Car-body and sheet-metal plants need to weld large assemblies at stations standing all round one machine, shift after shift. The work is too heavy, hot and repetitive for people holding suspended welding guns. They need a six-axis spot welding robot arm that is fixed to the shop floor and comes complete with its welding gun and supply lines.

The robot must stand still and weld with its full load anywhere in its reach. It must also get to the station straight behind it from either side. Sparks, spatter and dust are normal. Supply lines wear, and a fitter must be able to change the worn length without stripping the whole arm. The control cabinet and weld timer stand apart, and their lines arrive through a floor duct behind the robot.

This is a middle-priced machine for its class. Cost matters, but lost production costs the buyer more.

| Need | Target or limit |
|---|---|
| Yearly volume | 800 |
| Load at the tool flange's face, gun included | 166 kg |
| Reach, swivel axis to wrist centre | at least 2.35 m |
| Speed | main axes 80°/s, wrist 140°/s, tool turn 200°/s |
| Wrist angles each way, lines fitted | bend 120°, roll and tool turn 180° |
| Return to a taught spot | within 0.5 mm |
| Runaway of a main axis, full load and speed | caught mechanically, arm undamaged |
| Electrode force and opening | at least 3.5 kN and 50 mm |
| Floor area; installed mass | 1.2 m square; 1,800 kg |
| Supply | 400 V three-phase, 8 kW for motion; 500 V from the weld timer; water 4 bar; air 6 bar |
| Tool interface | ISO 9409-1-125-6-M10 |

# The design

**What the load does to the shoulder**

I start with the arm stretched out level. I give it a 300 mm offset from swivel to shoulder, a 1,075 mm lower arm, and a 1,260 mm forearm set 225 mm above the elbow axis. The lower arm tips 80° forward at most, so reach is 300 + 1,075 × sin 80° + √(1,260² + 225²) = 2,639 mm. The flange lies 220 mm beyond the wrist centre. The load alone then asks 166 × 9.81 × 2.559 = 4.2 kN m of the shoulder. The arm's own weight brings this to an estimated 9.5 kN m with the load's centre at the flange, and more if it lies further out.

The cycloidal reducer I want there is rated at 4.9 kN m, so I could double it, hang a counterweight or add springs. A doubled reducer needs a larger motor and a wider turret. A counterweight giving 5.4 kN m at half a metre weighs 5,400 / 9.81 / 0.5 = 1,100 kg, which breaks the mass limit. Springs win.

Two nested coil springs sit in a can inside the lower arm, clear of spatter. The can hangs on a pin in the arm, and its rod pulls on a fixed crank pin 120 mm from the shoulder axis. Their rates are about 183 and 86 N/mm. At 80° forward they are squeezed 170 and 157 mm, so they pull 45 kN, and 45 kN × 0.12 m = 5.4 kN m. The outer wire sees a nominal 625 MPa, 35% of its strength, or about 810 at the inside of its coils, and is shot-peened.

The can sets the arm's depth: round it the arm is a cast box 190 mm deep. It is 554 mm wide near the root and narrows to a flat, round head 302 mm across at the elbow. The arm is bolted to the reducer on one side only. A separate bracket on the turret reaches round outside the arm to hold the crank pin, so the balancer can go in first.

**Axes and drives**

All six axes end in cycloidal reducers, because the return tolerance leaves little room for backlash at 2.6 m. Their preloaded main bearings carry the next link. The three main axes have 5.5 kW, 35 N m motors; the wrist axes have 2.5 kW, 15.9 N m. All have brakes and absolute encoders.

- Swivel: 37.34 × 108/24 = 168:1, rated 4,700 N m. A hollow reducer with the motor beside it leaves a 92 mm way for cables.
- Shoulder: 192.75:1. The motor could give 35 × 192.75 = 6,700 N m, so the reducer's 4,900 is the limit.
- Elbow: 185:1, rated 3,724 N m. The load asks 166 × 9.81 × 1.5 = 2,440, and the forearm and wrist add roughly 1,000. That leaves under a tenth on a rough figure, so their weight must be worked out piece by piece.
- Roll and bend: 950 N m each. The bend axis needs 166 × 9.81 × 0.22 = 358 for the load at the flange.
- Tool turn: 75:1, 490 N m.

Wrist motors out at the wrist would be simpler. But three of 11 kg there add 33 × 9.81 × 1.28 = 414 N m to the elbow, which uses up its margin. I put them over the elbow, on three concentric shafts. The outer one, 70 mm across, ends at the roll reducer in the elbow; those of 40 and 15 mm run on through the forearm. Each spur pair has 100 teeth in all at module 2, so every motor stands 100 mm from the roll axis. That leaves 136 mm between the closest two, enough for their 130 mm flanges. Mitre gears turn the bend drive onto its axis and carry the tool drive across it. The wrist axes are therefore coupled, and the controller corrects for it.

The forearm is a cast tube about 120 mm across with walls of some 14 mm at its root. The load bends it there with 1,630 N × 0.96 m = 1.6 kN m, about 14 MPa. Stiffness sets its size, not strength.

**Lines that must turn with the arm**

At the forearm's front end a 40 mm shaft fills a 43 mm passage, so water, air, weld power and signals go outside. Round the forearm's root they lie in a fold between a 224 mm barrel and a drum of 304 mm bore, which lets the roll axis turn 200° each way. The package parts at the elbow: hoses at a brass block, signals at a plug, weld cores in a terminal box. The upper half, which wears fastest, comes off alone. Every clamp on the moving arm has a flared rubber liner.

**Catching a runaway**

A fixed swivel stop would cost about 20° each way, because the turret's dog and its buffers take up room. I let the stop slide 113.5 mm each way. At a half turn the dog has pushed it 110.5 mm, so the robot reaches straight behind from both sides. On each side of the dog is a mild steel cup that folds and is then renewed. It has to take 4.3 kJ, which I estimate as 100 kN over 44 mm. On the cup's 236 mm² ring that is 424 MPa, so it relies on the steel hardening as it folds, and this must be tested. A motor that still drives adds up to 9,400 × 0.044 / 0.305 = 1.4 kJ. The elbow's stop pin has a soft neck that bends for the same purpose. It gives way at about 45 kN × 0.2 m = 9 kN m, but the elbow's drive can push with 9.3. The shoulder has plain pins with polyurethane sleeves.

**The gun**

The transformer rides on the gun, which keeps the high-current path short. A 100 mm cylinder at 5 bar gives 7,854 mm² × 0.5 MPa = 3.9 kN. The gun floats on a 15 mm equaliser, so the fixed electrode comes up to the sheet instead of bending it.

**Making 800 a year**

The big links have bosses, cores and curved walls, and 800 a year pays for patterns but not for dies. They are sand castings with machined seats: grey iron for the base, ductile iron for the turret, lower arm, crank bracket and wrist, and A356 aluminium for elbow and forearm, to take weight off the shoulder. This asks for draft, cored openings and raised faces for the cutter. Gears are hobbed from 16MnCr5 and case-hardened. Guards and boxes are laser-cut and bent. Motors, reducers, bearings, mitre gears, transformer and cylinder are bought.

**Assembly and service**

The turret goes onto the base with its reducer already in it. Then come the shoulder drive, lower arm, balancer and bracket, elbow, forearm, and the wrist as a bench-built unit. Gun and harness follow, with each clamp built round its bundle. On site, the 1,040 mm floor plate takes twelve anchors and the robot is lowered onto it. Pairs of 6 mm holes line up at each axis's zero for a pin gauge. Six nipples take the grease, and the roll reducer is filled through a plugged port.

**Check against the brief**

- Load: met by the shoulder at full reach, where its drive is left with an estimated 4,100 N m; not yet shown for the elbow. Missed for standing still elsewhere: about 5,200 half way out and 6,100 to 6,700 when reaching back overhead, against 4,900 rated. The 12,250 N m peak passes through those poses but shouldn't dwell there. Before release the shoulder therefore needs a reducer rated for at least 6,700 N m and a motor that holds this with some to spare; they add weight and cost, and may widen the turret.
- Reach: met, 2,639 mm with the lower arm at its forward limit. Station behind: met, with 3 mm of slider travel left.
- Speed: the axes are rated for it, at 93°/s or more, 160 and 240, but it is to be tested under full load. Most motors then turn near 3,000 rpm, and their rated power gives full torque only up to 1,500.
- Wrist angles: the joints meet them with 135° and 200°. The lines don't meet them everywhere. At the ends of travel they bend tighter than they should, and with the wrist full back and the tool near half a turn they can catch beside the gun. Programs must avoid that pose until it has been tried. The lines carry water and weld power, so before release their free lengths and guides, from the drum to the gun, must be worked out again until nothing bends too tightly or catches within the brief's angles; the loop may then stand out further beside the wrist.
- Return within 0.5 mm: to be tested.
- Runaway: swivel and elbow missed if their motors still drive. Before release the swivel's cups must be sized again for at least 5.7 kJ, and the elbow needs a stronger pin and seat; then both must be tested. Shoulder missed: its stops take a blow at teaching speed, but full load and speed would damage the arm. Before release it needs stops that crush and are renewed, like the swivel's, sized once the energy of that blow is worked out; they may cost some forward tilt, but reach has 289 mm to spare.
- Electrode force and opening: met, 3.9 kN and 60 mm against 3.5 and 50.
- Floor area: met, 1.04 m square of the 1.2 allowed. Mass: about 1,470 kg by estimate, to be weighed.
- Supply: 400 and 500 V met, and air, as the cylinder needs 5 of the 6 bar. The water flow that 4 bar drives through the electrodes' 4 mm tubes has to be worked out. The motors add up to 24 kW, so 8 kW holds only as an average and must be tested.
- Changing worn lines: the break at the elbow spares the lower half, but feeding new lines round inside the drum is to be tested. Tool interface: met, six M10 on a 125 mm circle.
- Volume: the processes suit 800 a year. Cost: not costed.
- Floor duct: met, the cabinet's sockets and the supply fittings face it. Spatter and dust: reducers are sealed and boxes gasketed, but the sleeves' life is to be tested. Life, shift after shift: not shown; reducer life and spring fatigue must be calculated for the buyer's duty.

Two more risks remain. The spur flanks stay as hobbed after hardening, and at up to 19 m/s their noise and life need a test. The supplier of the stronger shoulder reducer must also confirm that its bearings accept the balancer's side pull of about 45 kN. This acts 122 mm outside the output face, so it tilts them as well, by at least 45 kN × 0.122 m = 5.5 kN m. None of the changes needed before release is in the model yet: it still has the 4,900 N m shoulder reducer and its 35 N m motor, the lines' old free lengths and guides, the swivel cups and elbow pin described above, and the shoulder's plain pins with polyurethane sleeves.

design.py (build123d, millimetres) builds the pieces and their assembly, and ends with product, the parts list, where each made piece names the folder of its shop programs. Its other words: bodies: what moves as one, the first standing still; joins: how the copies of a body hold; joints: a tree, each at 0 in the pose drawn; stops: copies that meet at the end of a range; loops: pins that close a linkage; couples: gears, screws, belts and cables; springs: their two ends; order: each copy with the way it comes from, and how far; show: about six seconds of the product at work; stands: false if it is held, hung or bolted down; mounted: what a wall, door or bench holds; yearly: how many are made in a year; spec: the ratings, loads, sizes and flows of such a product; drives: what moves each axis; tools: tool points with their payload; harnesses: wires and cables with their ends, holds and runs, cut to length. Part 1 of 6:

FILE: design.py
"""Six-axis spot welding robot for 166 kg, on its floor plate, with hose package and C-gun."""

import math
from collections import namedtuple
from functools import cache
from types import SimpleNamespace as Sizes

from build123d import *


# ---------------------------------------------------------------- How sizes are written down
# An outline is a list of corners (a, b) or (a, b, radius): (y, z) seen along x, (x, z) along y, (x, y) along z.
# A profile is the same in (radius, level). Steps are (diameter, level at which that diameter ends).

WAYS = {"x": Vector(1, 0, 0), "y": Vector(0, 1, 0), "z": Vector(0, 0, 1)}
Thread = namedtuple("Thread", "pitch core clear head key sink")
METRIC = {
    3: Thread(0.5, 2.5, 3.4, 5.5, 2.5, 6.5), 4: Thread(0.7, 3.3, 4.5, 7, 3, 8), 5: Thread(0.8, 4.2, 5.5, 8.5, 4, 10),
    6: Thread(1, 5, 6.6, 10, 5, 11), 8: Thread(1.25, 6.8, 9, 13, 6, 14.5), 10: Thread(1.5, 8.5, 11, 16, 8, 17.5),
    12: Thread(1.75, 10.2, 13.5, 18, 10, 20), 16: Thread(2, 14, 17.5, 24, 14, 28), 20: Thread(2.5, 17.5, 22, 30, 17, 40),
    25: Thread(1.5, 23.5, 25.5, 33, 30, 36),  # for cable glands and connectors
}
Bolts = namedtuple("Bolts", "size length grip sink seats fine", defaults=[0])  # seats: where each thread starts, z toward the head; fine: its pitch, if not coarse
Bores = namedtuple("Bores", "d depth seats")
Turned = namedtuple("Turned", "start steps bores", defaults=[()])
Groove = namedtuple("Groove", "d start end")
Gear = namedtuple("Gear", "module teeth start end blank key")
Key = namedtuple("Key", "width height depth length turns", defaults=[(0,)])  # turns: where round the shaft the keys lie
Panel = namedtuple("Panel", "outline holes windows flanges", defaults=[(), (), ()])  # holes: (a, b, diameter)
Flange = namedtuple("Flange", "start end angle panel")  # lies left of start to end; a positive angle folds up
Sheet = namedtuple("Sheet", "thickness radius plane panel")


def way(name):
    return WAYS[name[-1]] * (-1 if name[0] == "-" else 1)


def point(axis, level, at=(0, 0)):
    a, b = at[:2]
    return Vector({"x": (level, a, b), "y": (a, level, b), "z": (a, b, level)}[axis[-1]])


def seat(out, level, at=(0, 0), turn=0):
    """A place on a face that looks along out, with its z out of that face."""
    return Plane(point(out, level, at), x_dir=WAYS["y" if out[-1] == "x" else "x"], z_dir=way(out)).location * Rot(0, 0, turn)


def polar(radius, angle, centre=(0, 0)):
    return centre[0] + radius * math.cos(math.radians(angle)), centre[1] + radius * math.sin(math.radians(angle))


def circle(diameter, count, first=0, centre=(0, 0)):
    return [polar(diameter / 2, first + 360 * k / count, centre) for k in range(count)]


def three_groups(diameter, count, step):
    """Bolts of a carrier stand in the three posts between its crankshafts."""
    return [polar(diameter / 2, 90 + post + step * (k - (count - 1) / 2)) for post in (0, 120, 240) for k in range(count)]


def box(a0, a1, b0, b1, radius=0):
    return [(a0, b0, radius), (a1, b0, radius), (a1, b1, radius), (a0, b1, radius)]


def square(width, height, radius=0):
    return box(-width / 2, width / 2, -height / 2, height / 2, radius)


def both_sides(corners):
    return corners + [(a, -b, *rest) for a, b, *rest in reversed(corners) if b]


def swung(outline, angle, centre):
    """An outline turned by an angle, and set down on a centre."""
    return [(*polar(b, angle + 90, polar(a, angle, centre)), *rest) for a, b, *rest in outline]


def on_rim(axis, radius, angle, level, centre=(0, 0)):
    """A place on a round face, with its z out of that face."""
    return Plane(point(axis, level, polar(radius, angle, centre)), x_dir=WAYS[axis], z_dir=point(axis, 0, polar(1, angle))).location


def bolts(size, length, grip, out, level, spots, sink=0):
    return Bolts(size, length, grip, sink, [seat(out, level, at) for at in spots])


def bores(d, depth, out, level, spots):
    return Bores(d, depth, [seat(out, level, at) for at in spots])


def moved(pattern, *places):
    return pattern._replace(seats=[place * at for place in places for at in pattern.seats])


def opposite(pattern):
    """The same dowel holes in the mating piece."""
    return pattern._replace(seats=[at * Rot(180, 0, 0) for at in pattern.seats])


def spot(frame, *xyz):
    return (frame * Pos(*xyz)).position


def heading(frame, *xyz):
    return (spot(frame, *xyz) - frame.position).normalized()


def meshed(driver, driver_teeth, follower, follower_teeth):
    """The follower's place, turned about its axis until a gap faces a tooth of the driver (spur or mitre gears)."""
    first, second = Plane(driver), Plane(follower)
    crossed = abs(first.z_dir.dot(second.z_dir)) < 0.5
    toward = (second.z_dir, first.z_dir) if crossed else (second.origin - first.origin, first.origin - second.origin)
    a, b = (math.degrees(math.atan2(v.dot(p.y_dir), v.dot(p.x_dir))) for p, v in zip((first, second), toward))
    hand = math.copysign(1, first.z_dir.cross(toward[0]).dot(second.z_dir.cross(toward[1])))
    return follower * Rot(0, 0, b + hand * ((180 - a * driver_teeth) % 360) / follower_teeth)


# ---------------------------------------------------------------- Skeleton
PLATE_T, PAD_T = 25, 25
SHOULDER = (300, 670)
ARM_LENGTH, ELBOW_OFFSET, FOREARM_LENGTH, WRIST_LENGTH = 1075, 225, 1260, 220
# Zero: lower arm upright, forearm level, flange forward. Forward and down count positive.
POSE = {"J1": -5, "J2": -30, "J3": -1, "J4": 0, "J5": 121, "J6": 20}
LIMITS = {"J1": (-180, 180), "J2": (-60, 80), "J3": (-120, 75), "J4": (-360, 360), "J5": (-135, 135), "J6": (-360, 360)}

BASE = Pos(0, 0, PLATE_T + PAD_T)
TURRET = BASE * Rot(0, 0, POSE["J1"])
ARM = TURRET * Pos(SHOULDER[0], 0, SHOULDER[1]) * Rot(0, POSE["J2"], 0)
ELBOW = ARM * Pos(0, 0, ARM_LENGTH) * Rot(0, POSE["J3"], 0)
ROLL_AXIS = (0, ELBOW_OFFSET)
FOREARM = ELBOW * Pos(0, *ROLL_AXIS) * Rot(POSE["J4"], 0, 0)
HEAD = FOREARM * Pos(FOREARM_LENGTH, 0, 0)
BEND = HEAD * Rot(0, POSE["J5"], 0)
TOOL = BEND * seat("+x", WRIST_LENGTH, turn=POSE["J6"] - 90)

DRAFT, LEAD_IN, BACKLASH = 2, 0.5, 0.12
SPOT_FACE, PLATE_BEVEL = 2, 1  # under heads that bear on a casting; on the upper edges of floor plate and pad
DOWEL_FLOAT = 1  # the second dowel of a pair enters a slot, which leaves it this much room each way along their line
PLAY, SPIGOT_PLAY, SLIP, WARM_FIT, PRESS, SHRINK, DRIVE_FIT = 0.06, 0.2, 0.02, 0.01, 0.02, 0.04, 0.08
K5, N7 = 0.011, 0.015  # interference of a ball bearing on its shaft, and in its housing
CENTRE, SECTIONS = [(0, 0)], 35
# The hard stops of J2 and J3: a pin in a bored seat carries a polyurethane sleeve, which meets a radial lug square on, just past each limit
OVERRUN, BUFFER = 2, Sizes(bore=40, d=60, length=40)
LUG_FACE = BUFFER.d / 2

# ---------------------------------------------------------------- Bought drives
MAIN_MOTOR = Sizes(flange=180, flange_t=18, body=174, pilot=114.3, shaft=35, shaft_end=60, rotor=96, stator_end=165, brake_end=220, length=270, cap=140,
                   key=Key(10, 8, 5, 45), washer=(44, 4), bolts=bolts(12, 35, 18, "-z", 0, circle(200, 4, 45)), end_screw=bolts(12, 25, 5, "+z", 60, CENTRE),
                   power=seat("+x", 107, (0, -192)), signal=seat("+x", 90, (0, -245)))
WRIST_MOTOR = Sizes(flange=130, flange_t=12, body=126, pilot=110, shaft=24, shaft_end=45, rotor=68, stator_end=155, brake_end=200, length=245, cap=90,
                    key=Key(8, 7, 4, 32), washer=(28, 3), bolts=bolts(8, 25, 12, "-z", 0, circle(145, 4, 45)), end_screw=bolts(8, 20, 4, "+z", 45, CENTRE),
                    power=seat("+z", -145, (80, 0)), signal=seat("+z", -200, (78, 34)))
MOTORS = {"main": MAIN_MOTOR, "wrist": WRIST_MOTOR}
SHAFT_SHOULDER, MOTOR_PILOT_H = 5, 4
# Cycloidal reducers: the output face lies at z = 0, the input side below it; near and far are the faces of the case's flange.
J1_REDUCER = Sizes(length=140, outer=520, pilot=440, near=65, far=95, carrier=390, hollow=138, seal=(420, 12), collar=(-122, -110),
                   case=bolts(12, 50, 30, "+z", -95, circle(484, 20, 9)), output=bolts(16, 50, 28, "+z", 0, circle(320, 12, 15)))
J2_REDUCER = Sizes(length=136, outer=325, pilot=284, near=50, far=80, carrier=250, hollow=58, seal=(272, 10), collar=None,
                   case=bolts(12, 50, 30, "+z", -80, circle(304, 18, 10)), output=bolts(12, 45, 26, "+z", 0, three_groups(205, 6, 14), 14))
J3_REDUCER = Sizes(length=131, outer=295, pilot=255, near=50, far=75, carrier=222, hollow=58, seal=(244, 10), collar=None,
                   case=bolts(12, 45, 25, "+z", -75, circle(276, 16)), output=bolts(12, 55, 35, "+z", 0, three_groups(180, 5, 15)))
J4_REDUCER = Sizes(length=75, outer=222, pilot=190, near=25, far=45, carrier=166, hollow=62, seal=(184, 8), collar=(-50, -40),
                   case=bolts(8, 40, 20, "+z", -45, circle(207, 16)), output=bolts(10, 35, 20, "+z", 0, circle(148, 10)))
J5_REDUCER = Sizes(length=72, outer=208, pilot=180, near=18, far=36, carrier=146, hollow=36, seal=(166, 8), collar=(-40, -30), spigot=108,
                   case=bolts(8, 55, 40, "-z", -36, circle(194, 12, 15), 32), output=bolts(8, 55, 40, "+z", 0, [polar(64, 28 * k) for k in range(-5, 6)], 84))
J6_REDUCER = Sizes(length=58, outer=160, pilot=134, near=15, far=33, carrier=112, hollow=22, seal=(126, 7), collar=(-40, -30),
                   case=bolts(6, 30, 18, "+z", -33, circle(146, 12)), output=bolts(8, 20, 6, "+z", 0, circle(98, 12, 15), 9))
CASE_SETBACK, PILOT_DEPTH, BACK_WALL, CORD, INPUT_SCREW_SEAT = 6, 18, 4, 2.5, 150
INPUT_SCREW = MAIN_MOTOR.end_screw._replace(length=110, grip=INPUT_SCREW_SEAT - MAIN_MOTOR.shaft_end)
FACE_RINGS, FACE_GROOVE = {1: 160, 2: 180, 3: 155, 6: 78}, 2  # bore of the O-ring in the output face of these axes' carriers, inside their bolts
# Ball bearings: bore, outside, width. Other bearings and seals likewise
BALL = {"6824": (120, 150, 16), "6913": (65, 90, 13), "6906": (30, 47, 9), "6807": (35, 47, 7), "6806": (30, 42, 7), "6002": (15, 32, 9)}
WIDE_PLAY = ("6913", "6906", "6807", "6002")  # with both rings pressed, these take clearance class C3
INNER_RINGS = {"6824": 129, "6913": 75, "6906": 38.5, "6807": 40.5, "6806": 34.5, "6002": 22.5}
SHAFT_NEEDLES, EYE_BEARING, SLEEVE_SEAL, ROD_BUSH = (15, 21, 12), (40, 62, 28, 22), (110, 130, 12), (30, 34, 20)
SHORT_KEY, LONG_KEY, WIDE_KEY = Key(5, 5, 3, 12, (0, 180)), Key(5, 5, 3, 20), Key(8, 7, 4, 20)
SUNK_KEY = WIDE_KEY._replace(depth=5)  # lies deeper in the shaft, which leaves the J4 wheel's nose a wall over its keyway
# Each small mitre and side gear has two keys, at 76 MPa under J6's peak; they slide in from the shaft's end, and a circlip holds gear and keys
SHAFT_END, SHAFT_CLIP = Sizes(over=2.5, seat=SHORT_KEY._replace(length=18)), Sizes(bore=14.3, d=17.8, offset=0.45, t=1, groove=1.1)

# ---------------------------------------------------------------- Clamps and boxes that several links share
TRUNK, BUNDLE, CLAMP_H, CLAMP_EDGE, TWIN_PITCH = 41, 30, 25, 3, 54
# On the arm every bundle lies in a slit rubber liner with flared mouths: groove, bore and length
LINERS = {"Clamp liner": (TRUNK, 35, 35), "Twin clamp liner": (TRUNK, 35, 55), "Trunk liner": (TRUNK, 28, 35), "Post liner": (TRUNK, 28, 55), "Shelf liner": (TRUNK, 22, 55),
          "Arm liner": (BUNDLE, 22, 55), "Apron liner": (BUNDLE, 22, 35), "Case liner": (BUNDLE, 20, 35), "Branch liner": (BUNDLE, 18, 35)}
LINER_LIP = Sizes(height=2.5, width=3)
CLAMP_SCREWS = bolts(6, 60, 2 * CLAMP_H, "+z", 0, [(0, -26), (0, 26)])
TWIN_SCREWS = bolts(8, 60, 2 * CLAMP_H, "+z", 0, [(-15, 0), (15, 0)])
CLAMP_HALVES = {  # grooves: offset and diameter
    **{name: Sizes(width=68, length=35, screws=CLAMP_SCREWS, grooves=[(0, d)]) for name, d in (("Trunk clamp half", TRUNK), ("Clamp half", BUNDLE))},
    **{name: Sizes(width=110, length=55, screws=TWIN_SCREWS, grooves=[(-TWIN_PITCH / 2, d), (TWIN_PITCH / 2, TRUNK)]) for name, d in (("Post clamp half", TRUNK), ("Twin clamp half", BUNDLE))},
}
COVER = Sizes(length=250, width=145, height=75, t=1.5, notch=46, posts=square(210, 110))
# Each cover sinks into a foam gasket and slides down over split grommets; toothed washers bond it, through its steel spacers, to the earthed frame
GASKET, GROMMET = Sizes(width=7, t=3, squeezed=2), Sizes(flange=6, side=2, bores={"weld": (23, 0), "elbow": (23, TWIN_PITCH), "signal": (11, 0)})  # bore, and pitch if two
COVER_WASHER, HATCH_WASHER = (5.3, 10, 0.6), (4.3, 8, 0.5)
COVER_POSTS = bolts(5, 6, 0, "+z", 0, COVER.posts)
TERMINAL = Sizes(length=60, width=90, height=45, pitch=20, signal_pitch=8)
TERMINAL_SCREWS = bolts(5, 12, 6, "+z", 0, [(0, -38), (0, 38)])

# ---------------------------------------------------------------- Floor plate and base
PLATE_CENTRE, PLATE_SIDE, PAD_SIDE, DUCT_X = -40, 1040, 670, -600
ANCHORS = [(PLATE_CENTRE + sx * x, sy * y) for sx in (-1, 1) for sy in (-1, 1) for x, y in ((475, 400), (475, 475), (395, 475))]
FOOT_T, DECK, DECK_UNDER, RIM, TUNNEL_TOP, REAR_FACE = 35, 120, 92, 205, 170, -335
FOOT = both_sides([(338, -178, 20), (288, -272, 150), (192, -330, 60), (-185, -330, 40), (-235, -282, 40), (-440, -282, 15)])
FOOT_BOLTS = bolts(20, 55, FOOT_T - SPOT_FACE, "+z", 0, square(380, 540) + square(540, 380), SPOT_FACE)
FOOT_DOWELS = bores(16, 20, "-z", 0, [(0, -305), (0, 305)])
BASE_DRUM = [(0, 20), (296, 20), (294, FOOT_T + 1), (283, FOOT_T + 4, 9), (278, RIM), (0, RIM)]
# Four ribs bring the drum out to the turret's rim, and end in a milled flat; one has the zeroing hole, the others a plugged thread for a zone switch.
BASE_RIBS, BASE_RIB, RIB_DRAFT = (60, 108, 252, 300), box(270, 290, -18, 18), 1.5
RIB_FLAT = Sizes(radius=284, height=26)
RIB_PLACES = [on_rim("z", RIB_FLAT.radius, angle, RIM - RIB_FLAT.height / 2) for angle in BASE_RIBS]
RIB_SCREWS = Bolts(8, 10, 0, 0, RIB_PLACES[1:])
TUNNEL = box(REAR_FACE - 30, 333, -163, 163, 25)
BASE_HOLLOW = [(0, -20), (262, -20), (258, DECK_UNDER, 12), (0, DECK_UNDER)]
DECK_LIP = 4
BASE_WELL = [(208, DECK + DECK_LIP), (212, 110, 3), (262, 110, 10), (265, RIM + 20), (0, RIM + 20), (0, DECK + DECK_LIP)]
TUNNEL_HOLLOW, TUNNEL_CEILING = box(REAR_FACE + 25, 318, -147, 147, 15), 152
REAR_WINDOW, SIDE_WINDOW = box(-115, 115, 45, 140, 20), box(244, 308, 66, 140, 25)
J1_CARRIER = seat("-z", DECK)
SLEEVE = Turned(102, [(110 + DRIVE_FIT, 345)], [(100, 345)])
# The bundles turn in a greased plastic liner with rounded mouths
SLEEVE_LINER, LINER_MOUTHS = Turned(SLEEVE.start, [(SLEEVE.bores[0][0] + DRIVE_FIT, 345), (116, 355)], [(92, 355)]), (3, 10)
BASE_CLAMPS = [seat("-z", DECK_UNDER, (-205, 0)), seat("-z", DECK_UNDER, (200, -20), 20)]
# The J1 stop slides from wall to wall, so that the turret's dog can go a full half turn each way; a back wall ties the two together.
# The housing lies in a pocket between two cast buttresses, which take the blow; its bolts only hold it down
STOP = Sizes(x=-314, floor=TUNNEL_TOP + 2, back=-38, wall=-26, post=0, front=21, length=300, height=41, bed=16, gap=252, rod=29, slider=25, top=77)
STOP_SLIDER = box(STOP.wall + 0.5, STOP.front + 3, STOP.bed + 0.4, STOP.top, 2)
STOP_RELIEFS = bores(20, STOP.top - STOP.bed, "+z", STOP.top, [(STOP.wall + 8, side * (STOP.gap / 2 - 5)) for side in (-1, 1)])  # clear the corners for the slider
STOP_PLACE = Pos(STOP.x, 0, STOP.floor)
STOP_BUTTRESS = Sizes(outline=[(-334, 140, 6), (-215, 140, 6), (-215, 168, 6), (-292, 168, 6), (-292, 198, 6), (-334, 198, 6)], top=STOP.floor + 19)
STOP_POCKET = box(REAR_FACE - 25, STOP.x + STOP.front + 11, -(STOP.length + SPIGOT_PLAY) / 2, (STOP.length + SPIGOT_PLAY) / 2, 10)
# Grease for J1 goes in on top of the turret and leaves under the reducer, through a hose to a plug in the wall
DRAIN_PORT, DRAIN_OUTLET = seat("-z", DECK_UNDER, (0, 68)), Bolts(20, 24, 0, 0, [seat("+y", 283, (0, 62))], 1.5)
DRAIN_WAY, DRAIN_FITTING = Bores(8, DECK - DECK_UNDER + DECK_LIP + 1, [DRAIN_PORT]), Turned(-40, [(17, -DRAIN_OUTLET.length), (DRAIN_OUTLET.size, 1), (16, 13)])
STOP_BOLTS = bolts(10, 25, 5, "+z", 0, [(0, y) for y in range(-100, 101, 50)], 11)
STOP_ROD = bolts(12, STOP.length, (STOP.length + STOP.gap) / 2, "-y", STOP.gap / 2, [(0, STOP.rod)])
STOP_ROD_THREAD = bolts(12, (STOP.length - STOP.gap) / 2, 0, "+y", STOP.length / 2, [(0, STOP.rod)])
STOP_ROD_HOLE = bolts(12, STOP.length, (STOP.length - STOP.gap) / 2, "-y", -STOP.gap / 2, [(0, STOP.rod)])
SLIDER_BORE = bores(12.5, STOP.slider + 1, "+y", STOP.slider / 2, [(0, STOP.rod)])
STOP_TRAVEL = (STOP.gap - STOP.slider) / 2
GUARD = Sizes(x=398, low=75, high=245, half=165, legs=[(58, 160), (12, 70)], hoses=165, t=5)
# Behind the guard, a hand reaches the hose clamp under the deck through a window; the guard's bolts hold its cover
FRONT_FACE, SERVICE_WINDOW, SERVICE_COVER, SERVICE_COVER_T = 327, box(-42, 92, 46, 136, 15), box(-80, 130, 39, 152, 6), 3
GUARD_BOLTS = bolts(8, 90, 76, "+x", FRONT_FACE, box(-60, 110, 100, 135))
GUARD_SPACER = Sizes(d=20, wall=5, length=GUARD_BOLTS.grip - GUARD.t - SERVICE_COVER_T)
BACK_PLATE, BACK_PLATE_T = box(-205, 205, 38, 168, 4), 6
CONNECTOR_BOX = Sizes(length=410, width=130, height=95, t=1.5, posts=square(380, 100))
CONNECTOR_PLACE = seat("-x", REAR_FACE - BACK_PLATE_T, (0, 103))
BACK_PLATE_SCREWS = bolts(8, 20, BACK_PLATE_T, "-x", REAR_FACE, box(-135, 135, 55, 145))
CONNECTOR_POSTS = bolts(5, 6, 0, "+z", 0, CONNECTOR_BOX.posts)
# MIL-DTL-38999 series III wall receptacle, shell 25: plain holes on a 38.1 square, coupling thread 1 5/8 inch, rear thread M37
SOCKET = Sizes(flange=46, flange_t=3, hole=3.9, barrel=37, nose=41.3, pitch=2.54, front=23, back=8.5, spots=[(-111, 0), (-37, 0), (37, 0), (111, 0)])
SOCKET_SCREWS = bolts(3, 10, CONNECTOR_BOX.t + SOCKET.flange_t, "+z", -CONNECTOR_BOX.t, square(38.1, 38.1))
CABINET_PLUG = Turned(10, [(48, 40), (40, 64), (30, 80)])
BOARD = Sizes(length=70, width=116, t=1.6, lift=12, holes=square(58, 60), pegs=[(-23.2, -39), (23.2, -51)])
BOARD_PLACE = CONNECTOR_PLACE * Pos(148, 0, 0)
BOARD_POSTS = bolts(3, 6, 0, "+z", 0, BOARD.holes)
# The cell is changed from above, through a hatch
HATCH = Sizes(outline=box(97, 199, 6, 80, 4), window=box(114, 182, 14, 72, 6), level=0.3 - CONNECTOR_BOX.width / 2)
HATCH_SCREWS = bolts(4, 6, 2 * CONNECTOR_BOX.t + HATCH_WASHER[2], "-y", HATCH.level + CONNECTOR_BOX.t, [(105, 43), (191, 43)])
CLINCH_NUT = Sizes(shank=5.4, sunk=0.9, body=7.9, height=2)
EARTH_SCREW, EARTH_WASHER = bolts(8, 16, 2.3, "+z", FOOT_T, [(-400, 215)]), (8.4, 15, 0.8)
BRACKET_T = 8
WELD_BOX = seat("-y", -344, (-100, 128))
SERVICE_FOOT = (-160, -95)
SERVICE_WALL = [(27, 55, 4), (27, 202, 4), (-227, 202, 4), (-227, 165), (-270, 165, 4), (-270, 72, 4), (-227, 72), (-227, 55, 4)]
SERVICE_SCREWS = bolts(8, 20, BRACKET_T, "+z", FOOT_T, [(-145, -300), (-110, -300)])
SERVICE_CLAMP, FEED_CLAMP = seat("+y", WELD_BOX.position.Y + BRACKET_T, (-213, 112)), WELD_BOX * Pos(-150, 0, 0)
MANIFOLD = Sizes(x=(-440, -395), y=(-365, -232), top=115, ports=[(-290, 92), (-318, 92), (-346, 92)])
MANIFOLD_BOLTS = bolts(8, 100, MANIFOLD.top - FOOT_T, "+z", FOOT_T, [(-418, -243), (-418, -266)])
MANIFOLD_PORTS = [seat(out, level, at) for out, level in zip(("-x", "+x"), MANIFOLD.x) for at in MANIFOLD.ports]
MANIFOLD_WAYS = Bores(8, 47, MANIFOLD_PORTS[:3])
NIPPLE = Sizes(thread=12, pitch=1.5, screwed=10, hexagon=17, collar=8, length=26, bore=7)
# A switch in the water's return stops the weld timer when the flow fails
FLOW_PORT = seat("+z", MANIFOLD.top, (sum(MANIFOLD.x) / 2, MANIFOLD.ports[2][0]))
FLOW_WAY, FLOW_SWITCH = Bores(8, MANIFOLD.top - MANIFOLD.ports[2][1], [FLOW_PORT]), Turned(-21, [(5, -NIPPLE.screwed), (NIPPLE.thread, NIPPLE.collar), (22, 40), (12, 52)])

# ---------------------------------------------------------------- Turret
TURRET_FLOOR, GEAR_CEILING, PLATEAU = DECK + J1_REDUCER.far, 310, 340
TURRET_DOME = [(0, TURRET_FLOOR), (261, TURRET_FLOOR), (262, TURRET_FLOOR + 2), (285, TURRET_FLOOR + 2), (285, 244, 8), (254, 252, 10), (236, 322, 35), (0, 336)]
TURRET_ROOM = [(0, TURRET_FLOOR - 20), (217, TURRET_FLOOR - 20), (217, 262, 20), (204, GEAR_CEILING, 6), (62, GEAR_CEILING), (62, PLATEAU + 20), (0, PLATEAU + 20)]
PLATEAU_OUTLINE = [(74, 0), (62, 92, 30), (-198, 92, 15), (-205, 0), (-180, -228, 30), (8, -262, 30), (64, -70, 60)]
FIXTURE_HOLES = bores(7, 35, "-z", TURRET_FLOOR + 2, [polar(274, a) for a in (*range(90, 220, 10), 280, 290, 300)])
# A steel cup is bolted to each side of the dog, with a polyurethane tip that picks up the slider. In an overrun the cup folds at about 100 kN over 44 mm:
# that takes the 4.3 kJ of full reach, load and speed, and leaves the dog at 230 MPa. The cup is then renewed
DOG = Sizes(half=22, outline=[(265, TURRET_FLOOR + 3, 4), (323, TURRET_FLOOR + 3, 4), (323, 251, 6), (250, 284, 10), (222, 284, 4), (222, 240, 4)])
CRUSH_CUP = Sizes(d=28, bore=22, floor=6, length=72)
CUP_BLANK = Turned(0, [(CRUSH_CUP.d, CRUSH_CUP.length)])
CUP_BOLTS = Bolts(8, 20, CRUSH_CUP.floor, 0, [seat(out, side * DOG.half, (305, 233)) for out, side in (("-y", -1), ("+y", 1))])
STOP_BUFFER = Turned(-8, [(CRUSH_CUP.bore, 0), (CRUSH_CUP.d, 4)])
TRAY_PAD = [(0, -2), (0, -162), (112, -162, 12), (124, -2)]
# Rows of a cast body: level, its extent each way across, and the corner radii below and above the parting.
NECK = [(258, 80, 222, -100, 70, 40, 25), (340, 79, 272, -116, 72, 45, 25), (420, 80, 332, -112, 70, 45, 25), (500, 112, 385, -102, 68, 45, 25),
        (580, 148, 428, -92, 66, 45, 25), (660, 170, 436, -82, 64, 45, 25)]
NECK_ROOM = [(332, 98, 245, -98, 54, 30, 12), (400, 98, 297, -96, 53, 30, 12), (480, 122, 351, -88, 51, 30, 12), (575, 162, 396, -78, 50, 30, 12)]
SHOULDER_BOSS = [(0, -185), (156, -185, 6), (178, -10, 200), (176, 75), (0, 75)]
J2_MOTOR_FACE, J2_OUTPUT, SHROUD_END, SHROUD_BORE = -85, 85, 75, 330
MOTOR_CUP = [(0, J2_MOTOR_FACE), (136, J2_MOTOR_FACE, 8), (143, -205), (0, -205)]
CUP_NOTCH = box(100, 200, 610, 730, 25)
OUTRIGGER, OUTRIGGER_END, CORE_HOLE = box(83, 283, 273, 431, 24), 315, (183, 352, 60)
J2_STOPS = [(214, 27), (254, 151)]  # radius and angle of the forward and the rear pin, on the lower arm
TURRET_LUGS = [swung([(168, -LUG_FACE), (240, -LUG_FACE, 6), (240, -160), (168, -160)], J2_STOPS[0][1] - LIMITS["J2"][1] - OVERRUN, SHOULDER),
               swung([(215, LUG_FACE), (268, LUG_FACE, 8), (290, 95), (215, 95)], J2_STOPS[1][1] - LIMITS["J2"][0] + OVERRUN, SHOULDER)]
J1_WHEEL = Gear(2.5, 108, 0, 24, Turned(0, [(275, 24)], [(120, 15), (170, 24)]), None)
J1_PINION = Gear(2.5, 24, 33, 61, Turned(SHAFT_SHOULDER, [(50, 33), (65, 61)], [(35, 61)]), MAIN_MOTOR.key)
J1_WHEEL_LEVEL = 282
J1_WHEEL_SCREWS = bolts(8, 25, 15, "+z", 0, circle(150, 6))
J1_WHEEL_TAPS = moved(J1_WHEEL_SCREWS, seat("-z", DECK - J1_WHEEL_LEVEL))
J1_MOTOR = seat("-z", PLATEAU, polar(J1_WHEEL.module * (J1_WHEEL.teeth + J1_PINION.teeth) / 2, 243), 190)
J2_MOTOR = seat("+y", J2_MOTOR_FACE, SHOULDER, 180)
J2_CASE = seat("+y", J2_OUTPUT, SHOULDER)
POST = Sizes(x=-200, y=(12, 82), top=660, foot=100, head=75, t=8)
POST_SCREWS = bolts(10, 25, POST.t, "+z", PLATEAU, [(-100, 30), (-100, 64)])
POST_CLAMP = seat("+z", POST.top, (-142, 47))
LEAD_TRAY = [(24, -160, 8), (110, -160, 20), (125, -245, 15), (300, -262, 30), (378, -195, 30), (392, -128, 10), (24, -128, 8)]
TRAY_T = 10
TRAY_SCREWS = bolts(8, 20, TRAY_T, "+z", PLATEAU, [(40, -144), (95, -144)])
SWITCH_PAD, SWITCH_LEVEL = [(203, 0), (277, 0), (274, 70, 8), (206, 70, 8)], 848
SWITCH_PLACE = seat("+z", SWITCH_LEVEL, (240, 38))
SWITCH_SCREWS = bolts(5, 30, 20, "+z", 0, [(-22, 0), (22, 0)])
SWITCH_SOCKET, SWITCH_GAP = seat("-x", -43, (-18, 11)), 4
TURRET_GREASE = [seat("+z", PLATEAU, (-150, -15)), seat("-y", J2_MOTOR_FACE, polar(112, 90, SHOULDER))]
TURRET_PLUGS = Bolts(6, 8, 0, 0, [seat("+z", PLATEAU, (42, -85)), seat("-y", J2_MOTOR_FACE, polar(112, 270, SHOULDER))])  # let the old grease out

# ---------------------------------------------------------------- Balancer, inside the lower arm
CRANK, PIVOT, BALANCER_Y = polar(120, 98, SHOULDER), (-40, 790), 207
BRACKET_FACE = OUTRIGGER_END + 50
CRANK_BRACKET = [(86, 276, 20), (280, 276, 20), (280, 590, 300), (362, 828, 58), (246, 864, 58), (86, 470, 200)]
# Ten bolts at 190 kN hold 21 kN m by friction; the springs twist the joint with 19 at most, so the dowels only locate it.
BRACKET_BOLTS = bolts(20, 80, 50, "+y", OUTRIGGER_END, swung(square(150, 104) + square(50, 104) + [(-75, 0), (75, 0)], 0, CORE_HOLE))
BRACKET_DOWELS = bores(20, 25, "+y", OUTRIGGER_END, circle(104, 2, 28, CORE_HOLE))
# The crank pin is bolted into the rod's eye on the bench; the bracket then slides over its spigot. Six bolts at 120 kN keep its broad foot shut
# up to 10 kN m, twice what the springs bend it with; its cone carries that moment at 115 MPa at most, without a step.
CRANK_PIN = Turned(-172.1, [(40, -143.9), (48, -139), (96, OUTRIGGER_END - BRACKET_FACE), (40 - SLIP, -25)])
CRANK_CONE = [(CRANK_PIN.steps[1][0] / 2, CRANK_PIN.steps[1][1]), (CRANK_PIN.steps[2][0] / 2, -85)]
CRANK_WASHER = (17.5, 56, 5)
CRANK_BOLT = bolts(16, 25, CRANK_WASHER[2], "-z", CRANK_PIN.start, CENTRE)
DRAW_BOLTS = bolts(16, 75, BRACKET_FACE - OUTRIGGER_END, "+z", CRANK_PIN.steps[2][1], circle(68, 6, 10))
PIVOT_PIN = Turned(-142, [(40 - PRESS, 0), (76, 10)])
PIN_SCREWS = bolts(8, 25, 10, "+z", 0, circle(60, 4, 45))
PIVOT_FACE, PIVOT_BOSS, PIVOT_GAP = 303, 96, 36
# Shim rings on each side of the upper bearing, packed to suit the cast gap, keep the can off the arm's walls; grease holds them until the pin is in
PIVOT_RING = (40.1, 50, 3.7)
EYE = Sizes(t=30, shank=80)
EYE_OUTLINE = [(-44, -44, 43), (44, -44, 43), (44, 30, 40), (26, EYE.shank, 2), (-26, EYE.shank, 2), (-44, 30, 40)]
EYE_SEAT = bores(EYE_BEARING[1] - 0.03, EYE.t + 1, "+x", EYE.t / 2, CENTRE)
EYE_BOLT = bolts(20, 70, 40, "+z", EYE.shank, CENTRE)
# The tube's seams are welded right through onto the caps' spigots; the upper eye has a 10 mm fillet all round.
CAN = Sizes(d=160, wall=4, eye=51, start=66, end=586, spigot=151.6)
CAN_EYE = [*EYE_OUTLINE[:2], (44, CAN.eye, 2), (-44, CAN.eye, 2)]
SPRING_SEAT, SPRING_PILOT = 580, 56
TOP_CAP = Turned(CAN.eye, [(CAN.d, CAN.start), (CAN.spigot, 74)])
BOTTOM_CAP = Turned(564, [(SPRING_PILOT, SPRING_SEAT), (CAN.spigot, CAN.end), (CAN.d, 598)], [(ROD_BUSH[1], 589), (72, 598)])
PISTON, PISTON_GROOVE = Turned(-63, [(150.5, -45), (52, 0)], [(33, -EYE_BOLT.grip), (22, 0)]), Groove(149, -59, -49.3)
PISTON_BLEND = 3  # from hub to spring seat; it ends at the inner spring's bore, and centres it
GUIDE_RING = (PISTON_GROOVE.d, 151.8, 9.5)
CAN_VENT = bores(4, 20, "+z", BOTTOM_CAP.steps[-1][1], [(0, 47)])
ROD_LENGTH, STUD_LENGTH, ROD_FLATS = 452, 60, Sizes(across=27, start=55, end=75)
ROD_THREADS = EYE_BOLT._replace(seats=[seat("-z", 0), seat("+z", ROD_LENGTH)])
# Two nested springs of opposite hand: 13 kN together with the arm upright, 45 kN and 630 MPa (35% of the wire's strength) with it full forward.
# With the rated load at the flange they leave J2 4,100 N m at full reach, and 5,200 half way there.
# Their wire is hardened and tempered to 1,800 MPa, and shot-peened; their ends are ground, and a sixth of the travel to solid stays unused.
OUTER_SPRING, INNER_SPRING = Sizes(wire=25, outer=148, coils=11.25, free=537), Sizes(wire=16, outer=90, coils=18.5, free=524)
SPRING_GUIDE = Sizes(d=55, wall=12, length=295)  # a sleeve on the rod, which keeps the inner spring straight and 2 mm off the outer one
PIVOT_POINT, CRANK_POINT = spot(ARM, *point("y", BALANCER_Y, PIVOT)), spot(TURRET, *point("y", BALANCER_Y, CRANK))
BALANCER = Plane(PIVOT_POINT, x_dir=heading(ARM, 0, 1, 0), z_dir=CRANK_POINT - PIVOT_POINT).location
BALANCER_SPAN = (CRANK_POINT - PIVOT_POINT).length
ROD_START = BALANCER_SPAN - EYE.shank - ROD_LENGTH
SPRING_START = ROD_START + PISTON.steps[0][1]
SPRING_FITTED = SPRING_SEAT - SPRING_START
LOOP_PLATE = [(200, 425, 8), (200, 468, 8), (-40, 480, 100), (-178, 565, 10), (-208, 452, 10), (-60, 425, 100)]
LOOP_PLATE_T = 10
LOOP_PLATE_SCREWS = bolts(10, 25, LOOP_PLATE_T, "+y", BRACKET_FACE, [(115, 447), (180, 447)])
LOOP_CLAMP = seat("+y", BRACKET_FACE + LOOP_PLATE_T, (-160, 500), 15)

# ---------------------------------------------------------------- Lower arm
ARM_PARTING, ARM_PAD, ROOT_FACE, HUB_FACE, J3_OUTPUT, HEAD_FACE = 262, 104, 88, 125, 245, 312
LOWER_ARM = [(-20, -200, 138, 110, 300, 30, 30), (40, -275, 200, 110, 300, 34, 30), (110, -312, 230, 110, 300, 40, 30), (200, -320, 234, 110, 300, 42, 30),
             (280, -296, 208, 110, 300, 42, 30), (340, -262, 180, 110, 300, 42, 30), (400, -242, 156, 110, 300, 42, 30), (480, -226, 131, 110, 300, 40, 30),
             (580, -211, 110, 110, 300, 36, 30), (700, -195, 99, 110, 300, 34, 30), (785, -183, 98, 110, 300, 32, 30), (830, -174, 100, 146, 300, 30, 30),
             (870, -164, 104, 198, 300, 26, 28), (920, -152, 112, 238, 300, 20, 24), (990, -140, 124, 244, 300, 14, 20), (1075, -134, 134, 244, 300, 14, 20)]
ARM_ROOM = [(45, -260, 178, 123, 290, 24, 18), (110, -297, 212, 123, 290, 30, 18), (200, -306, 220, 123, 290, 30, 18), (280, -282, 194, 123, 290, 30, 18), (340, -248, 166, 123, 290, 30, 18),
            (400, -229, 142, 123, 290, 30, 18), (480, -213, 118, 123, 290, 28, 18), (580, -198, 97, 123, 290, 24, 18), (700, -182, 86, 123, 290, 22, 18),
            (775, -171, 85, 123, 290, 20, 18), (822, -162, 86, 160, 288, 18, 18), (862, -153, 89, 212, 288, 16, 16), (905, -142, 94, 246, 288, 12, 12)]
# The root is a cup: its floor is the hub, and its wall carries the sides of the box down round the reducer's bolts
ROOT_R, CUP_R = 192, 171
ARM_HUB = [(0, J2_OUTPUT - 5), (138, J2_OUTPUT - 5), (146, ROOT_FACE, 6), (ROOT_R - 2, ROOT_FACE, 8), (ROOT_R + 2, ARM_PARTING), (ROOT_R, 294, 8), (0, 294)]
ROOT_CUP = [(0, HUB_FACE), (CUP_R, HUB_FACE, 25), (CUP_R, HEAD_FACE + 10), (0, HEAD_FACE + 10)]
ROOT_SLOPE = [(HUB_FACE, -215), (HUB_FACE, -150), (HEAD_FACE + 10, 45), (HEAD_FACE + 10, -215)]
ROOT_MOUTH = [(-15, 0), (145, 0), (171, -210), (-15, -210)]  # the balancer goes in through it
# The arm fits the mill only from corner to corner, at this angle; so its root is cut flat below, and the ear on its head is bolted on
ARM_ASKEW, ROOT_FLAT = 19.3, [(70, -131.5), (ARM_PARTING, -135), (HEAD_FACE, -134), (HEAD_FACE, -220), (70, -220)]
ARM_HEAD = [(0, J3_OUTPUT - 5), (150, J3_OUTPUT - 5, 6), (151, ARM_PARTING), (149, HEAD_FACE, 14), (0, HEAD_FACE)]
HEAD_RECESS = [(0, 280), (116, 280, 4), (124, HEAD_FACE + 20), (0, HEAD_FACE + 20)]
ARM_SLOT, FRONT_WINDOW = box(-158, -18, 596, 660, 31), box(165, 250, 325, 455, 25)
ARM_TOP = (0, ARM_LENGTH)
J2_CARRIER, J3_CARRIER = seat("+y", J2_OUTPUT), seat("+y", J3_OUTPUT, ARM_TOP)
# The rail stands well out from the arm and its screws are sunk, so that the zone switch runs close to it and sees no other iron
RAIL, RAIL_PLACE = Sizes(radius=216, width=20, start=42, end=143, t=15, grip=6), seat("-y", ARM_PAD)
RAIL_SCREWS = bolts(8, 16, RAIL.grip, "-y", ARM_PAD, [polar(RAIL.radius, a) for a in (RAIL.start, 94, RAIL.end)], RAIL.t - RAIL.grip)
RAIL_HOLES = moved(RAIL_SCREWS, RAIL_PLACE.inverse())
STOP_SPOTS, STOP_BOSS = [polar(*stop) for stop in J2_STOPS], Sizes(d=66, end=185)
STOP_PIN = Turned(0, [(45 - SLIP, 64), (BUFFER.bore, 64 + BUFFER.length)], [(17.5, 86), (26, 64 + BUFFER.length)])
STOP_SEATS = bores(45, 50, "-y", ROOT_FACE, STOP_SPOTS)
STOP_PIN_BOLTS = bolts(16, 110, STOP_PIN.bores[0][1], "-y", ROOT_FACE + STOP_SEATS.depth, STOP_SPOTS)
J3_STOP, ARM_LUG_ENDS = (200, 35), (243, 296)  # radius and angle of the pin on the elbow
ARM_LUG = swung([(135, -LUG_FACE), (226, -LUG_FACE, 6), (226, -115), (135, -115)], J3_STOP[1] - LIMITS["J3"][1] - OVERRUN, ARM_TOP)
# The ear is the rear lug. Its heel bears in a pocket, which takes the blow; two bolts hold its toe down.
EAR = Sizes(angle=J3_STOP[1] - LIMITS["J3"][0] + OVERRUN, y=(246, 288), floor=130, tip=228, toe=-32, heel=95, corner=10, foot=22)
EAR_PLACE = Pos(0, 0, ARM_LENGTH) * Rot(0, -EAR.angle, 0)
EAR_OUTLINE = [(EAR.floor, EAR.toe, EAR.corner), (EAR.floor + EAR.foot, EAR.toe, 4), (EAR.floor + EAR.foot, LUG_FACE, 11), (EAR.tip, LUG_FACE, 8), (EAR.tip, 76, 20),
               (EAR.floor + EAR.foot, EAR.heel, 20), (EAR.floor, EAR.heel, EAR.corner)]
EAR_POCKET = box(EAR.floor, 185, EAR.toe - SPIGOT_PLAY, EAR.heel, EAR.corner)
EAR_PAD = swung([(100, 40), (142, 40), (142, 120, 15), (80, 165), (60, 120)], EAR.angle, ARM_TOP)
EAR_BOLTS, EAR_EYE = bolts(12, 40, EAR.foot, "+x", EAR.floor, [(264, -14), (264, 8)]), bores(16, EAR.y[1] - EAR.y[0] + 1, "+y", EAR.y[1], [(204, 55)])
SPARE_SCREWS = bolts(12, 20, 0, "-y", ARM_PAD, [(-52, 269), (-6, 269)])
LOOP_GUARD_T = 3
RISER = Sizes(length=50, width=30, height=74)
ARM_CLAMPS = [seat("+y", PIVOT_FACE + LOOP_GUARD_T + RISER.height, (-70, 340), -90), seat("+y", HEAD_FACE, (-30, 862), -90)]
RISER_SCREWS = moved(TWIN_SCREWS._replace(length=140, grip=2 * CLAMP_H + RISER.height + LOOP_GUARD_T), ARM_CLAMPS[0] * Pos(0, 0, -RISER.height - LOOP_GUARD_T))
LOOP_GUARD = [(-45, 375, 10), (-235, 375, 40), (-262, 60, 200), (-232, -85, 30), (-176, -75, 30), (-176, 186, 60), (-45, 300, 20)]

# ---------------------------------------------------------------- Elbow
J3_MOTOR_FACE, MOTOR_PLATE_BACK, GEAR_FACE, GEAR_FLOOR, J4_OUTPUT, ELBOW_TOP = 75, 110, 135, 210, 510, 368
J3_MOTOR, J3_CASE, J4_CASE = seat("+y", J3_MOTOR_FACE), seat("+y", J3_OUTPUT), seat("+x", J4_OUTPUT, ROLL_AXIS)
J3_SEAT, J4_SEAT = J3_OUTPUT - J3_REDUCER.far, J4_OUTPUT - J4_REDUCER.far
ELBOW_WEB = [(-155, 155, 154), (-155, -155, 154), (64, -155, 154), (216, -3, 60), (216, 250, 20), (142, 250, 20), (142, 155, 6)]
GEAR_CASE = [(0, 84), (46, 86, 15), (60, 164, 12), (143, 174, 20), (143, 362, 22), (0, 366), (-143, 362, 22), (-143, 89, 22)]
GEAR_CASE_PLAN = both_sides([(220, 0), (217, 150), (120, 150)])
DRUM = Sizes(radius=160, t=8, start=222, end=511, first=301, sweep=358, notch=(244, 372, 38, 102))  # slit underneath, so that it closes on its cast seat
DRUM_LOOP = [(50, 288), (100, 288), (150, 290), (195, 315), (228, 430), (195, 545), (150, 560), (100, 560), (50, 560), (0, 560), (-50, 565), (-100, 570), (-140, 575)]  # angle, x
BARREL_R, CLAMP_FLAT = 112, 107
ELBOW_BARREL = [(0, 200), (120, 200), (DRUM.radius - DRUM.t - 0.5, 220, 3), (DRUM.radius - DRUM.t - 0.5, 241, 2), (BARREL_R, 247, 3), (BARREL_R, J4_SEAT), (0, J4_SEAT)]
BARREL_ROOM = [(0, GEAR_FLOOR - 10), (39, GEAR_FLOOR - 10), (39, 239), (84, 239, 10), (84, 335, 20), (98, 350, 10), (98, 400, 10), (92, 420, 10), (92, J4_SEAT + 20), (0, J4_SEAT + 20)]
# Wrist motors for J4, J5 and J6, and their spur pairs
WRIST_CENTRES = [polar(100, angle, ROLL_AXIS) for angle in (137, 223, 43)]
WRIST_MOTORS = [seat("+x", MOTOR_PLATE_BACK, at, turn) for at, turn in zip(WRIST_CENTRES, (90, 180, 90))]
PINIONS = [Gear(2, teeth, start, end, Turned(SHAFT_SHOULDER, [(44, start), (2 * teeth + 4, end)], [(24, 46), (32, end)]), WRIST_MOTOR.key)
           for teeth, start, end in ((30, 75, 95), (42, 53, 71), (50, 31, 49))]
# Wheels and mitre gears are keyed, and go on warm by hand, so that no press force passes through a tooth or a bearing.
J4_WHEEL = Gear(2, 70, 0, 18, Turned(0, [(144, 18), (84, 22), (INNER_RINGS["6913"] - 0.5, 32)], [(65 - PRESS, 32)]), SUNK_KEY)
J5_WHEEL = Gear(2, 58, 0, 16, Turned(0, [(120, 16), (44, 20), (36, 22)], [(30 - WARM_FIT, 22)]), WIDE_KEY)  # the keyway cuts right through its nose
J6_WHEEL = Gear(2, 50, 7, 23, Turned(-9, [(30 + K5, 0), (33, 7), (104, 23), (28, 28)], [(15 - WARM_FIT, 28)]), LONG_KEY)
WHEEL_LEVELS = {"J4": 186, "J5": 164, "J6": GEAR_FACE}
WHEEL_ROOM, PINION_ROOM, GREASE_ROOM, GREASE_ROOMS = 152, 106, 58, [(88, 215), (-5, 138)]
WEB_POCKETS, WEB_FLOOR = [[(162, 0, 10), (201, 12, 10), (201, 76, 10), (141, 72, 10)], [(120, 96, 6), (122, 140, 6), (72, 140, 8)]], 98
WALL_POCKET, WALL_FLOOR = box(164, 200, 158, 236, 12), 140

# The J3 pin is of mild steel. In an overrun its neck bends at about 45 kN and takes the 745 J of full load and speed in 13 degrees,
# which keeps its seat under 150 MPa. It is then drawn out by the thread in its tip, and renewed
ELBOW_PIN, ELBOW_PIN_BLEND = Turned(-75, [(50 + DRIVE_FIT, 0), (64, 6), (BUFFER.bore, 76 + BUFFER.length)]), 10
PULLING_THREAD = bolts(12, 18, 0, "+z", ELBOW_PIN.steps[-1][1], CENTRE)
ELBOW_PIN_PLACE, ELBOW_PIN_CORE = seat("+y", J3_SEAT, polar(*J3_STOP)), 44
# A circlip locates the J4 shaft's bearing. The J5 and J6 shafts are located in the wrist; their rear bearings float, as the forearm grows with heat.
J4_BEARING, CIRCLIP = GEAR_FLOOR + 8, Sizes(bore=82.6, offset=2.2, t=3)
J4_SHOULDER, J4_GROOVE = J4_BEARING + BALL["6913"][2], Groove(93.5, J4_BEARING - 3.15, J4_BEARING)
J4_SHAFT = Turned(186, [(65 + K5, J4_SHOULDER), (70, 400), (65 - PLAY, 430)], [(47 + SLIP, 197), (44, 430)])
TUBE_SEAT, TUBE_ENDS = 32.5, (205, 1047)
TUBE_STUB = TUBE_SEAT + SHRINK  # the tube is shrunk onto both stubs, up to their shoulders; each fit holds 250 N m, eight times the motor's peak
REAR_STUB = Turned(164, [(30 + K5, 195), (36, TUBE_ENDS[0]), (TUBE_STUB, 240)], [(17, 228), (SHAFT_NEEDLES[1] - PRESS, 240)])
FRONT_STUB = Turned(1010, [(TUBE_STUB, TUBE_ENDS[1]), (35 + K5, 1055), (40, 1184), (37, 1187), (30 + K5, 1232)], [(SHAFT_NEEDLES[1] - PRESS, 1022), (17, 1220), (SHAFT_NEEDLES[1] - PRESS, 1232)])
DRIVE_TUBE = Turned(TUBE_ENDS[0], [(40, TUBE_ENDS[1])], [(TUBE_SEAT, 242), (32, 1008), (TUBE_SEAT, TUBE_ENDS[1])])
HUB_FACES = {"inner shaft": [(1245, 1)], "cross shaft": [(15, -1), (165, 1)]}  # the outer face of each gear on a shaft's end, and the way to that end
CLIP_GROOVES = {name: [Groove(SHAFT_CLIP.bore, *sorted((face, face + out * SHAFT_CLIP.groove))) for face, out in hubs] for name, hubs in HUB_FACES.items()}
# The screw draws the J6 wheel on until its washer seats on a laminated shim. This is peeled from 3 mm, 0.05 at a time, until the J6 shaft has 0.05 to 0.1 of end play.
J6_WHEEL_BACK, SHAFT_WASHER, SHAFT_SHIM = 126, (6.6, 22, 2), (6.2, 14, 1.5)
INNER_SHAFT = Sizes(d=15, start=J6_WHEEL_BACK + SHAFT_SHIM[2], end=HUB_FACES["inner shaft"][0][0] + SHAFT_END.over)
SHAFT_SCREW = bolts(6, 16, SHAFT_WASHER[2] + SHAFT_SHIM[2], "-z", INNER_SHAFT.start, CENTRE)
END_SEATS = {name: [(SHAFT_END.seat, 15, face + out * (SHAFT_END.seat.length / 2 - SHORT_KEY.length)) for face, out in hubs] for name, hubs in HUB_FACES.items()}
KEYS = {  # keyseat, shaft diameter, level
    "J4 shaft": [(SUNK_KEY, 65, 199), (WIDE_KEY, 65, 415)], "rear stub": [(WIDE_KEY, 30, 175.5)],
    "front stub": [(WIDE_KEY, 30, 1208)], "inner shaft": [(LONG_KEY, 15, 149), *END_SEATS["inner shaft"]], "cross shaft": END_SEATS["cross shaft"],
}
# The J6 wheel's bearing is a slim one, as its seat lies between the inner bolts of the three motors
PLATE_BEARING, PLATE_RELIEF = Sizes(level=GEAR_FACE - BALL["6806"][2], room=1), Sizes(d=37, depth=11)
PLATE_BOLTS = bolts(8, 30, 15, "-x", GEAR_FACE, [(0, 350), (-118, 225), (26, 100), (128, 187), (131, 222)], 10)
PLATE_DOWELS = bores(8, 12, "-x", GEAR_FACE, [(0, 328), (39, 138)])
SHELF = Sizes(t=8, side=HEAD_FACE, apron=(-15, 215), drop=150, upstand=(65, -105), rise=55)  # the upstand screens the box from the wrist motors
SHELF_OUTLINE = [(-190, 292, 5), (-190, 141, 5), (145, 141, 8), (158, 0, 5)]
SHELF_SCREWS = bolts(8, 20, SHELF.t, "+z", ELBOW_TOP, [(172, 14), (196, 14), (196, 126), (162, 126)])
SHELF_PAD = [(139, 0), (141, -48, 6), (211, -48, 6), (213, 0), (210, 140, 8), (143, 140, 8)]
ELBOW_BOX = seat("+z", ELBOW_TOP + SHELF.t, (-60, 218))
SIGNAL_BOX = seat("-y", J3_MOTOR_FACE - BRACKET_T, (196, -120), 90)
SPARE_ENTRIES, BLIND_PLUG = [(x, y, 12) for x in range(-85, 15, 30) for y in (15, 45)], Turned(-4, [(12, 0), (16, 2)])  # for the user's signal cables
SIGNAL_PLATE = [(120, -248, 6), (272, -248, 6), (272, 8, 6), (212, 8), (212, 66, 6), (120, 66, 6)]
SIGNAL_PLATE_SCREWS = bolts(8, 20, BRACKET_T, "-y", J3_MOTOR_FACE, [(140, 45), (192, 45)])
ELBOW_CLAMPS = [seat("+y", SHELF.side, (165, 255), -50), seat("+y", SHELF.side, (25, 255), -90), seat("+z", ELBOW_TOP + SHELF.t, (110, 218))]
# The hose package parts at the elbow, so that its worn upper half is changed alone: hoses at this block, weld cores in the box, signals at a plug
COUPLING = Sizes(x=(165, 366), y=(232, 262), z=(ELBOW_TOP - 35, ELBOW_TOP), ports=(274, 296, 318), signals=348)
COUPLING_PORTS = [seat(out, level, (x, sum(COUPLING.z) / 2)) for out, level in zip(("+y", "-y"), COUPLING.y[::-1]) for x in COUPLING.ports]
COUPLING_WAYS = Bores(8, COUPLING.y[1] - COUPLING.y[0] - NIPPLE.screwed, COUPLING_PORTS[:3])
FEED_THROUGH = Sizes(nose=23, length=18, collar=4)
FEED_THREAD = bolts(25, COUPLING.y[1] - COUPLING.y[0], 0, "+y", COUPLING.y[1], [(COUPLING.signals, sum(COUPLING.z) / 2)])._replace(fine=1.5)
COUPLING_SCREWS = bolts(8, 20, SHELF.t, "+z", ELBOW_TOP, [(x, sum(COUPLING.y) / 2) for x in (176, 200)])
CASE_CLAMPS = [seat("+z", ELBOW_TOP, (176, -28), -90), seat("-y", -143, (176, ELBOW_OFFSET), 90)]
DRUM_CLAMP = seat("+z", ELBOW_OFFSET + CLAMP_FLAT, (288, 0), -90)
DRUM_SCREWS = Bolts(6, 20, DRUM.t + 0.5, 0, [Pos(0, *ROLL_AXIS) * Rot(a, 0, 0) * seat("+y", DRUM.radius - DRUM.t - 0.5, (231, 0)) for a in (20, 110, 200, 250)])
BAND = Sizes(start=488, end=512, t=2)
HOOD = Sizes(x=(254, 362), y=(-22, 165), skirt=(85, 28), t=4)
HOOD_SCREWS = moved(CLAMP_SCREWS._replace(length=65, grip=2 * CLAMP_H + HOOD.t), DRUM_CLAMP)
CLAMP_BED = box(253, 323, -60, 60)
ELBOW_GREASE = [seat("-y", J3_MOTOR_FACE, (0, -108)), seat("-y", -143, (172, 293))]
CASE_PLUG = seat("-y", SPOT_FACE - 143, (172, 157))
ELBOW_PLUGS = TURRET_PLUGS._replace(seats=[seat("-y", J3_MOTOR_FACE, (-108, 0)), CASE_PLUG])
J4_PORTS = [on_rim("x", BARREL_R, angle, 420, ROLL_AXIS) for angle in (105, 195)]  # plugged flush, as the hoses slide over them

# ---------------------------------------------------------------- Forearm
WRIST_JOINT = 1048
FOREARM_BODY = [(520, -62, 62, -62, 62, 58, 58), (600, -60, 60, -58, 62, 54, 54), (690, -56, 56, -47, 74, 34, 30), (860, -55, 55, -46, 75, 32, 28),
                (950, -62, 62, -56, 80, 42, 36), (1005, -62, 62, -58, 74, 50, 46), (1036, -57, 57, -57, 57, 53, 53)]
FOREARM_ROOM = [(490, -46, 46, -46, 46, 42, 42), (600, -46, 46, -44, 48, 40, 40), (690, -44, 44, -34, 62, 24, 20), (860, -43, 43, -33, 63, 22, 18),
                (950, -44, 44, -36, 60, 26, 24), (1028, -35, 35, -34, 36, 28, 28)]
FOREARM_FLANGE = [(0, J4_OUTPUT - 4), (92, J4_OUTPUT - 4), (92, 530), (65, 530), (65, 536), (60, 540), (0, 540)]
FOREARM_NOSE = [(0, 1006), (52, 1006), (64, 1014, 4), (64, WRIST_JOINT), (0, WRIST_JOINT)]
COLLAR = Sizes(x=(912, 944), half=76, y=(-62, 112))
SHAFT_PASSAGE = 43
SHELL = Sizes(start=516, end=660, first=262, sweep=303, post=632)
SHELL_SCREWS = Bolts(8, 25, DRUM.t + 0.5, 0, [seat(out, level * (DRUM.radius - DRUM.t - 0.5), (SHELL.post, 0)) for out, level in (("+z", 1), ("-z", -1))])
FOREARM_CLAMPS = [seat("-z", -99, (575, 0), 90), seat("-y", -72, (777, 0)), seat("-y", -72, (965, 0))]
SHELL_ACCESS = Bores(12, 12, [at * Pos(0, 0, 62) for at in moved(CLAMP_SCREWS, FOREARM_CLAMPS[0]).seats])
SHIELD = Sizes(x=(668, 904), y=(38, 122), level=60, drop=100, t=3, pads=(715, 860))
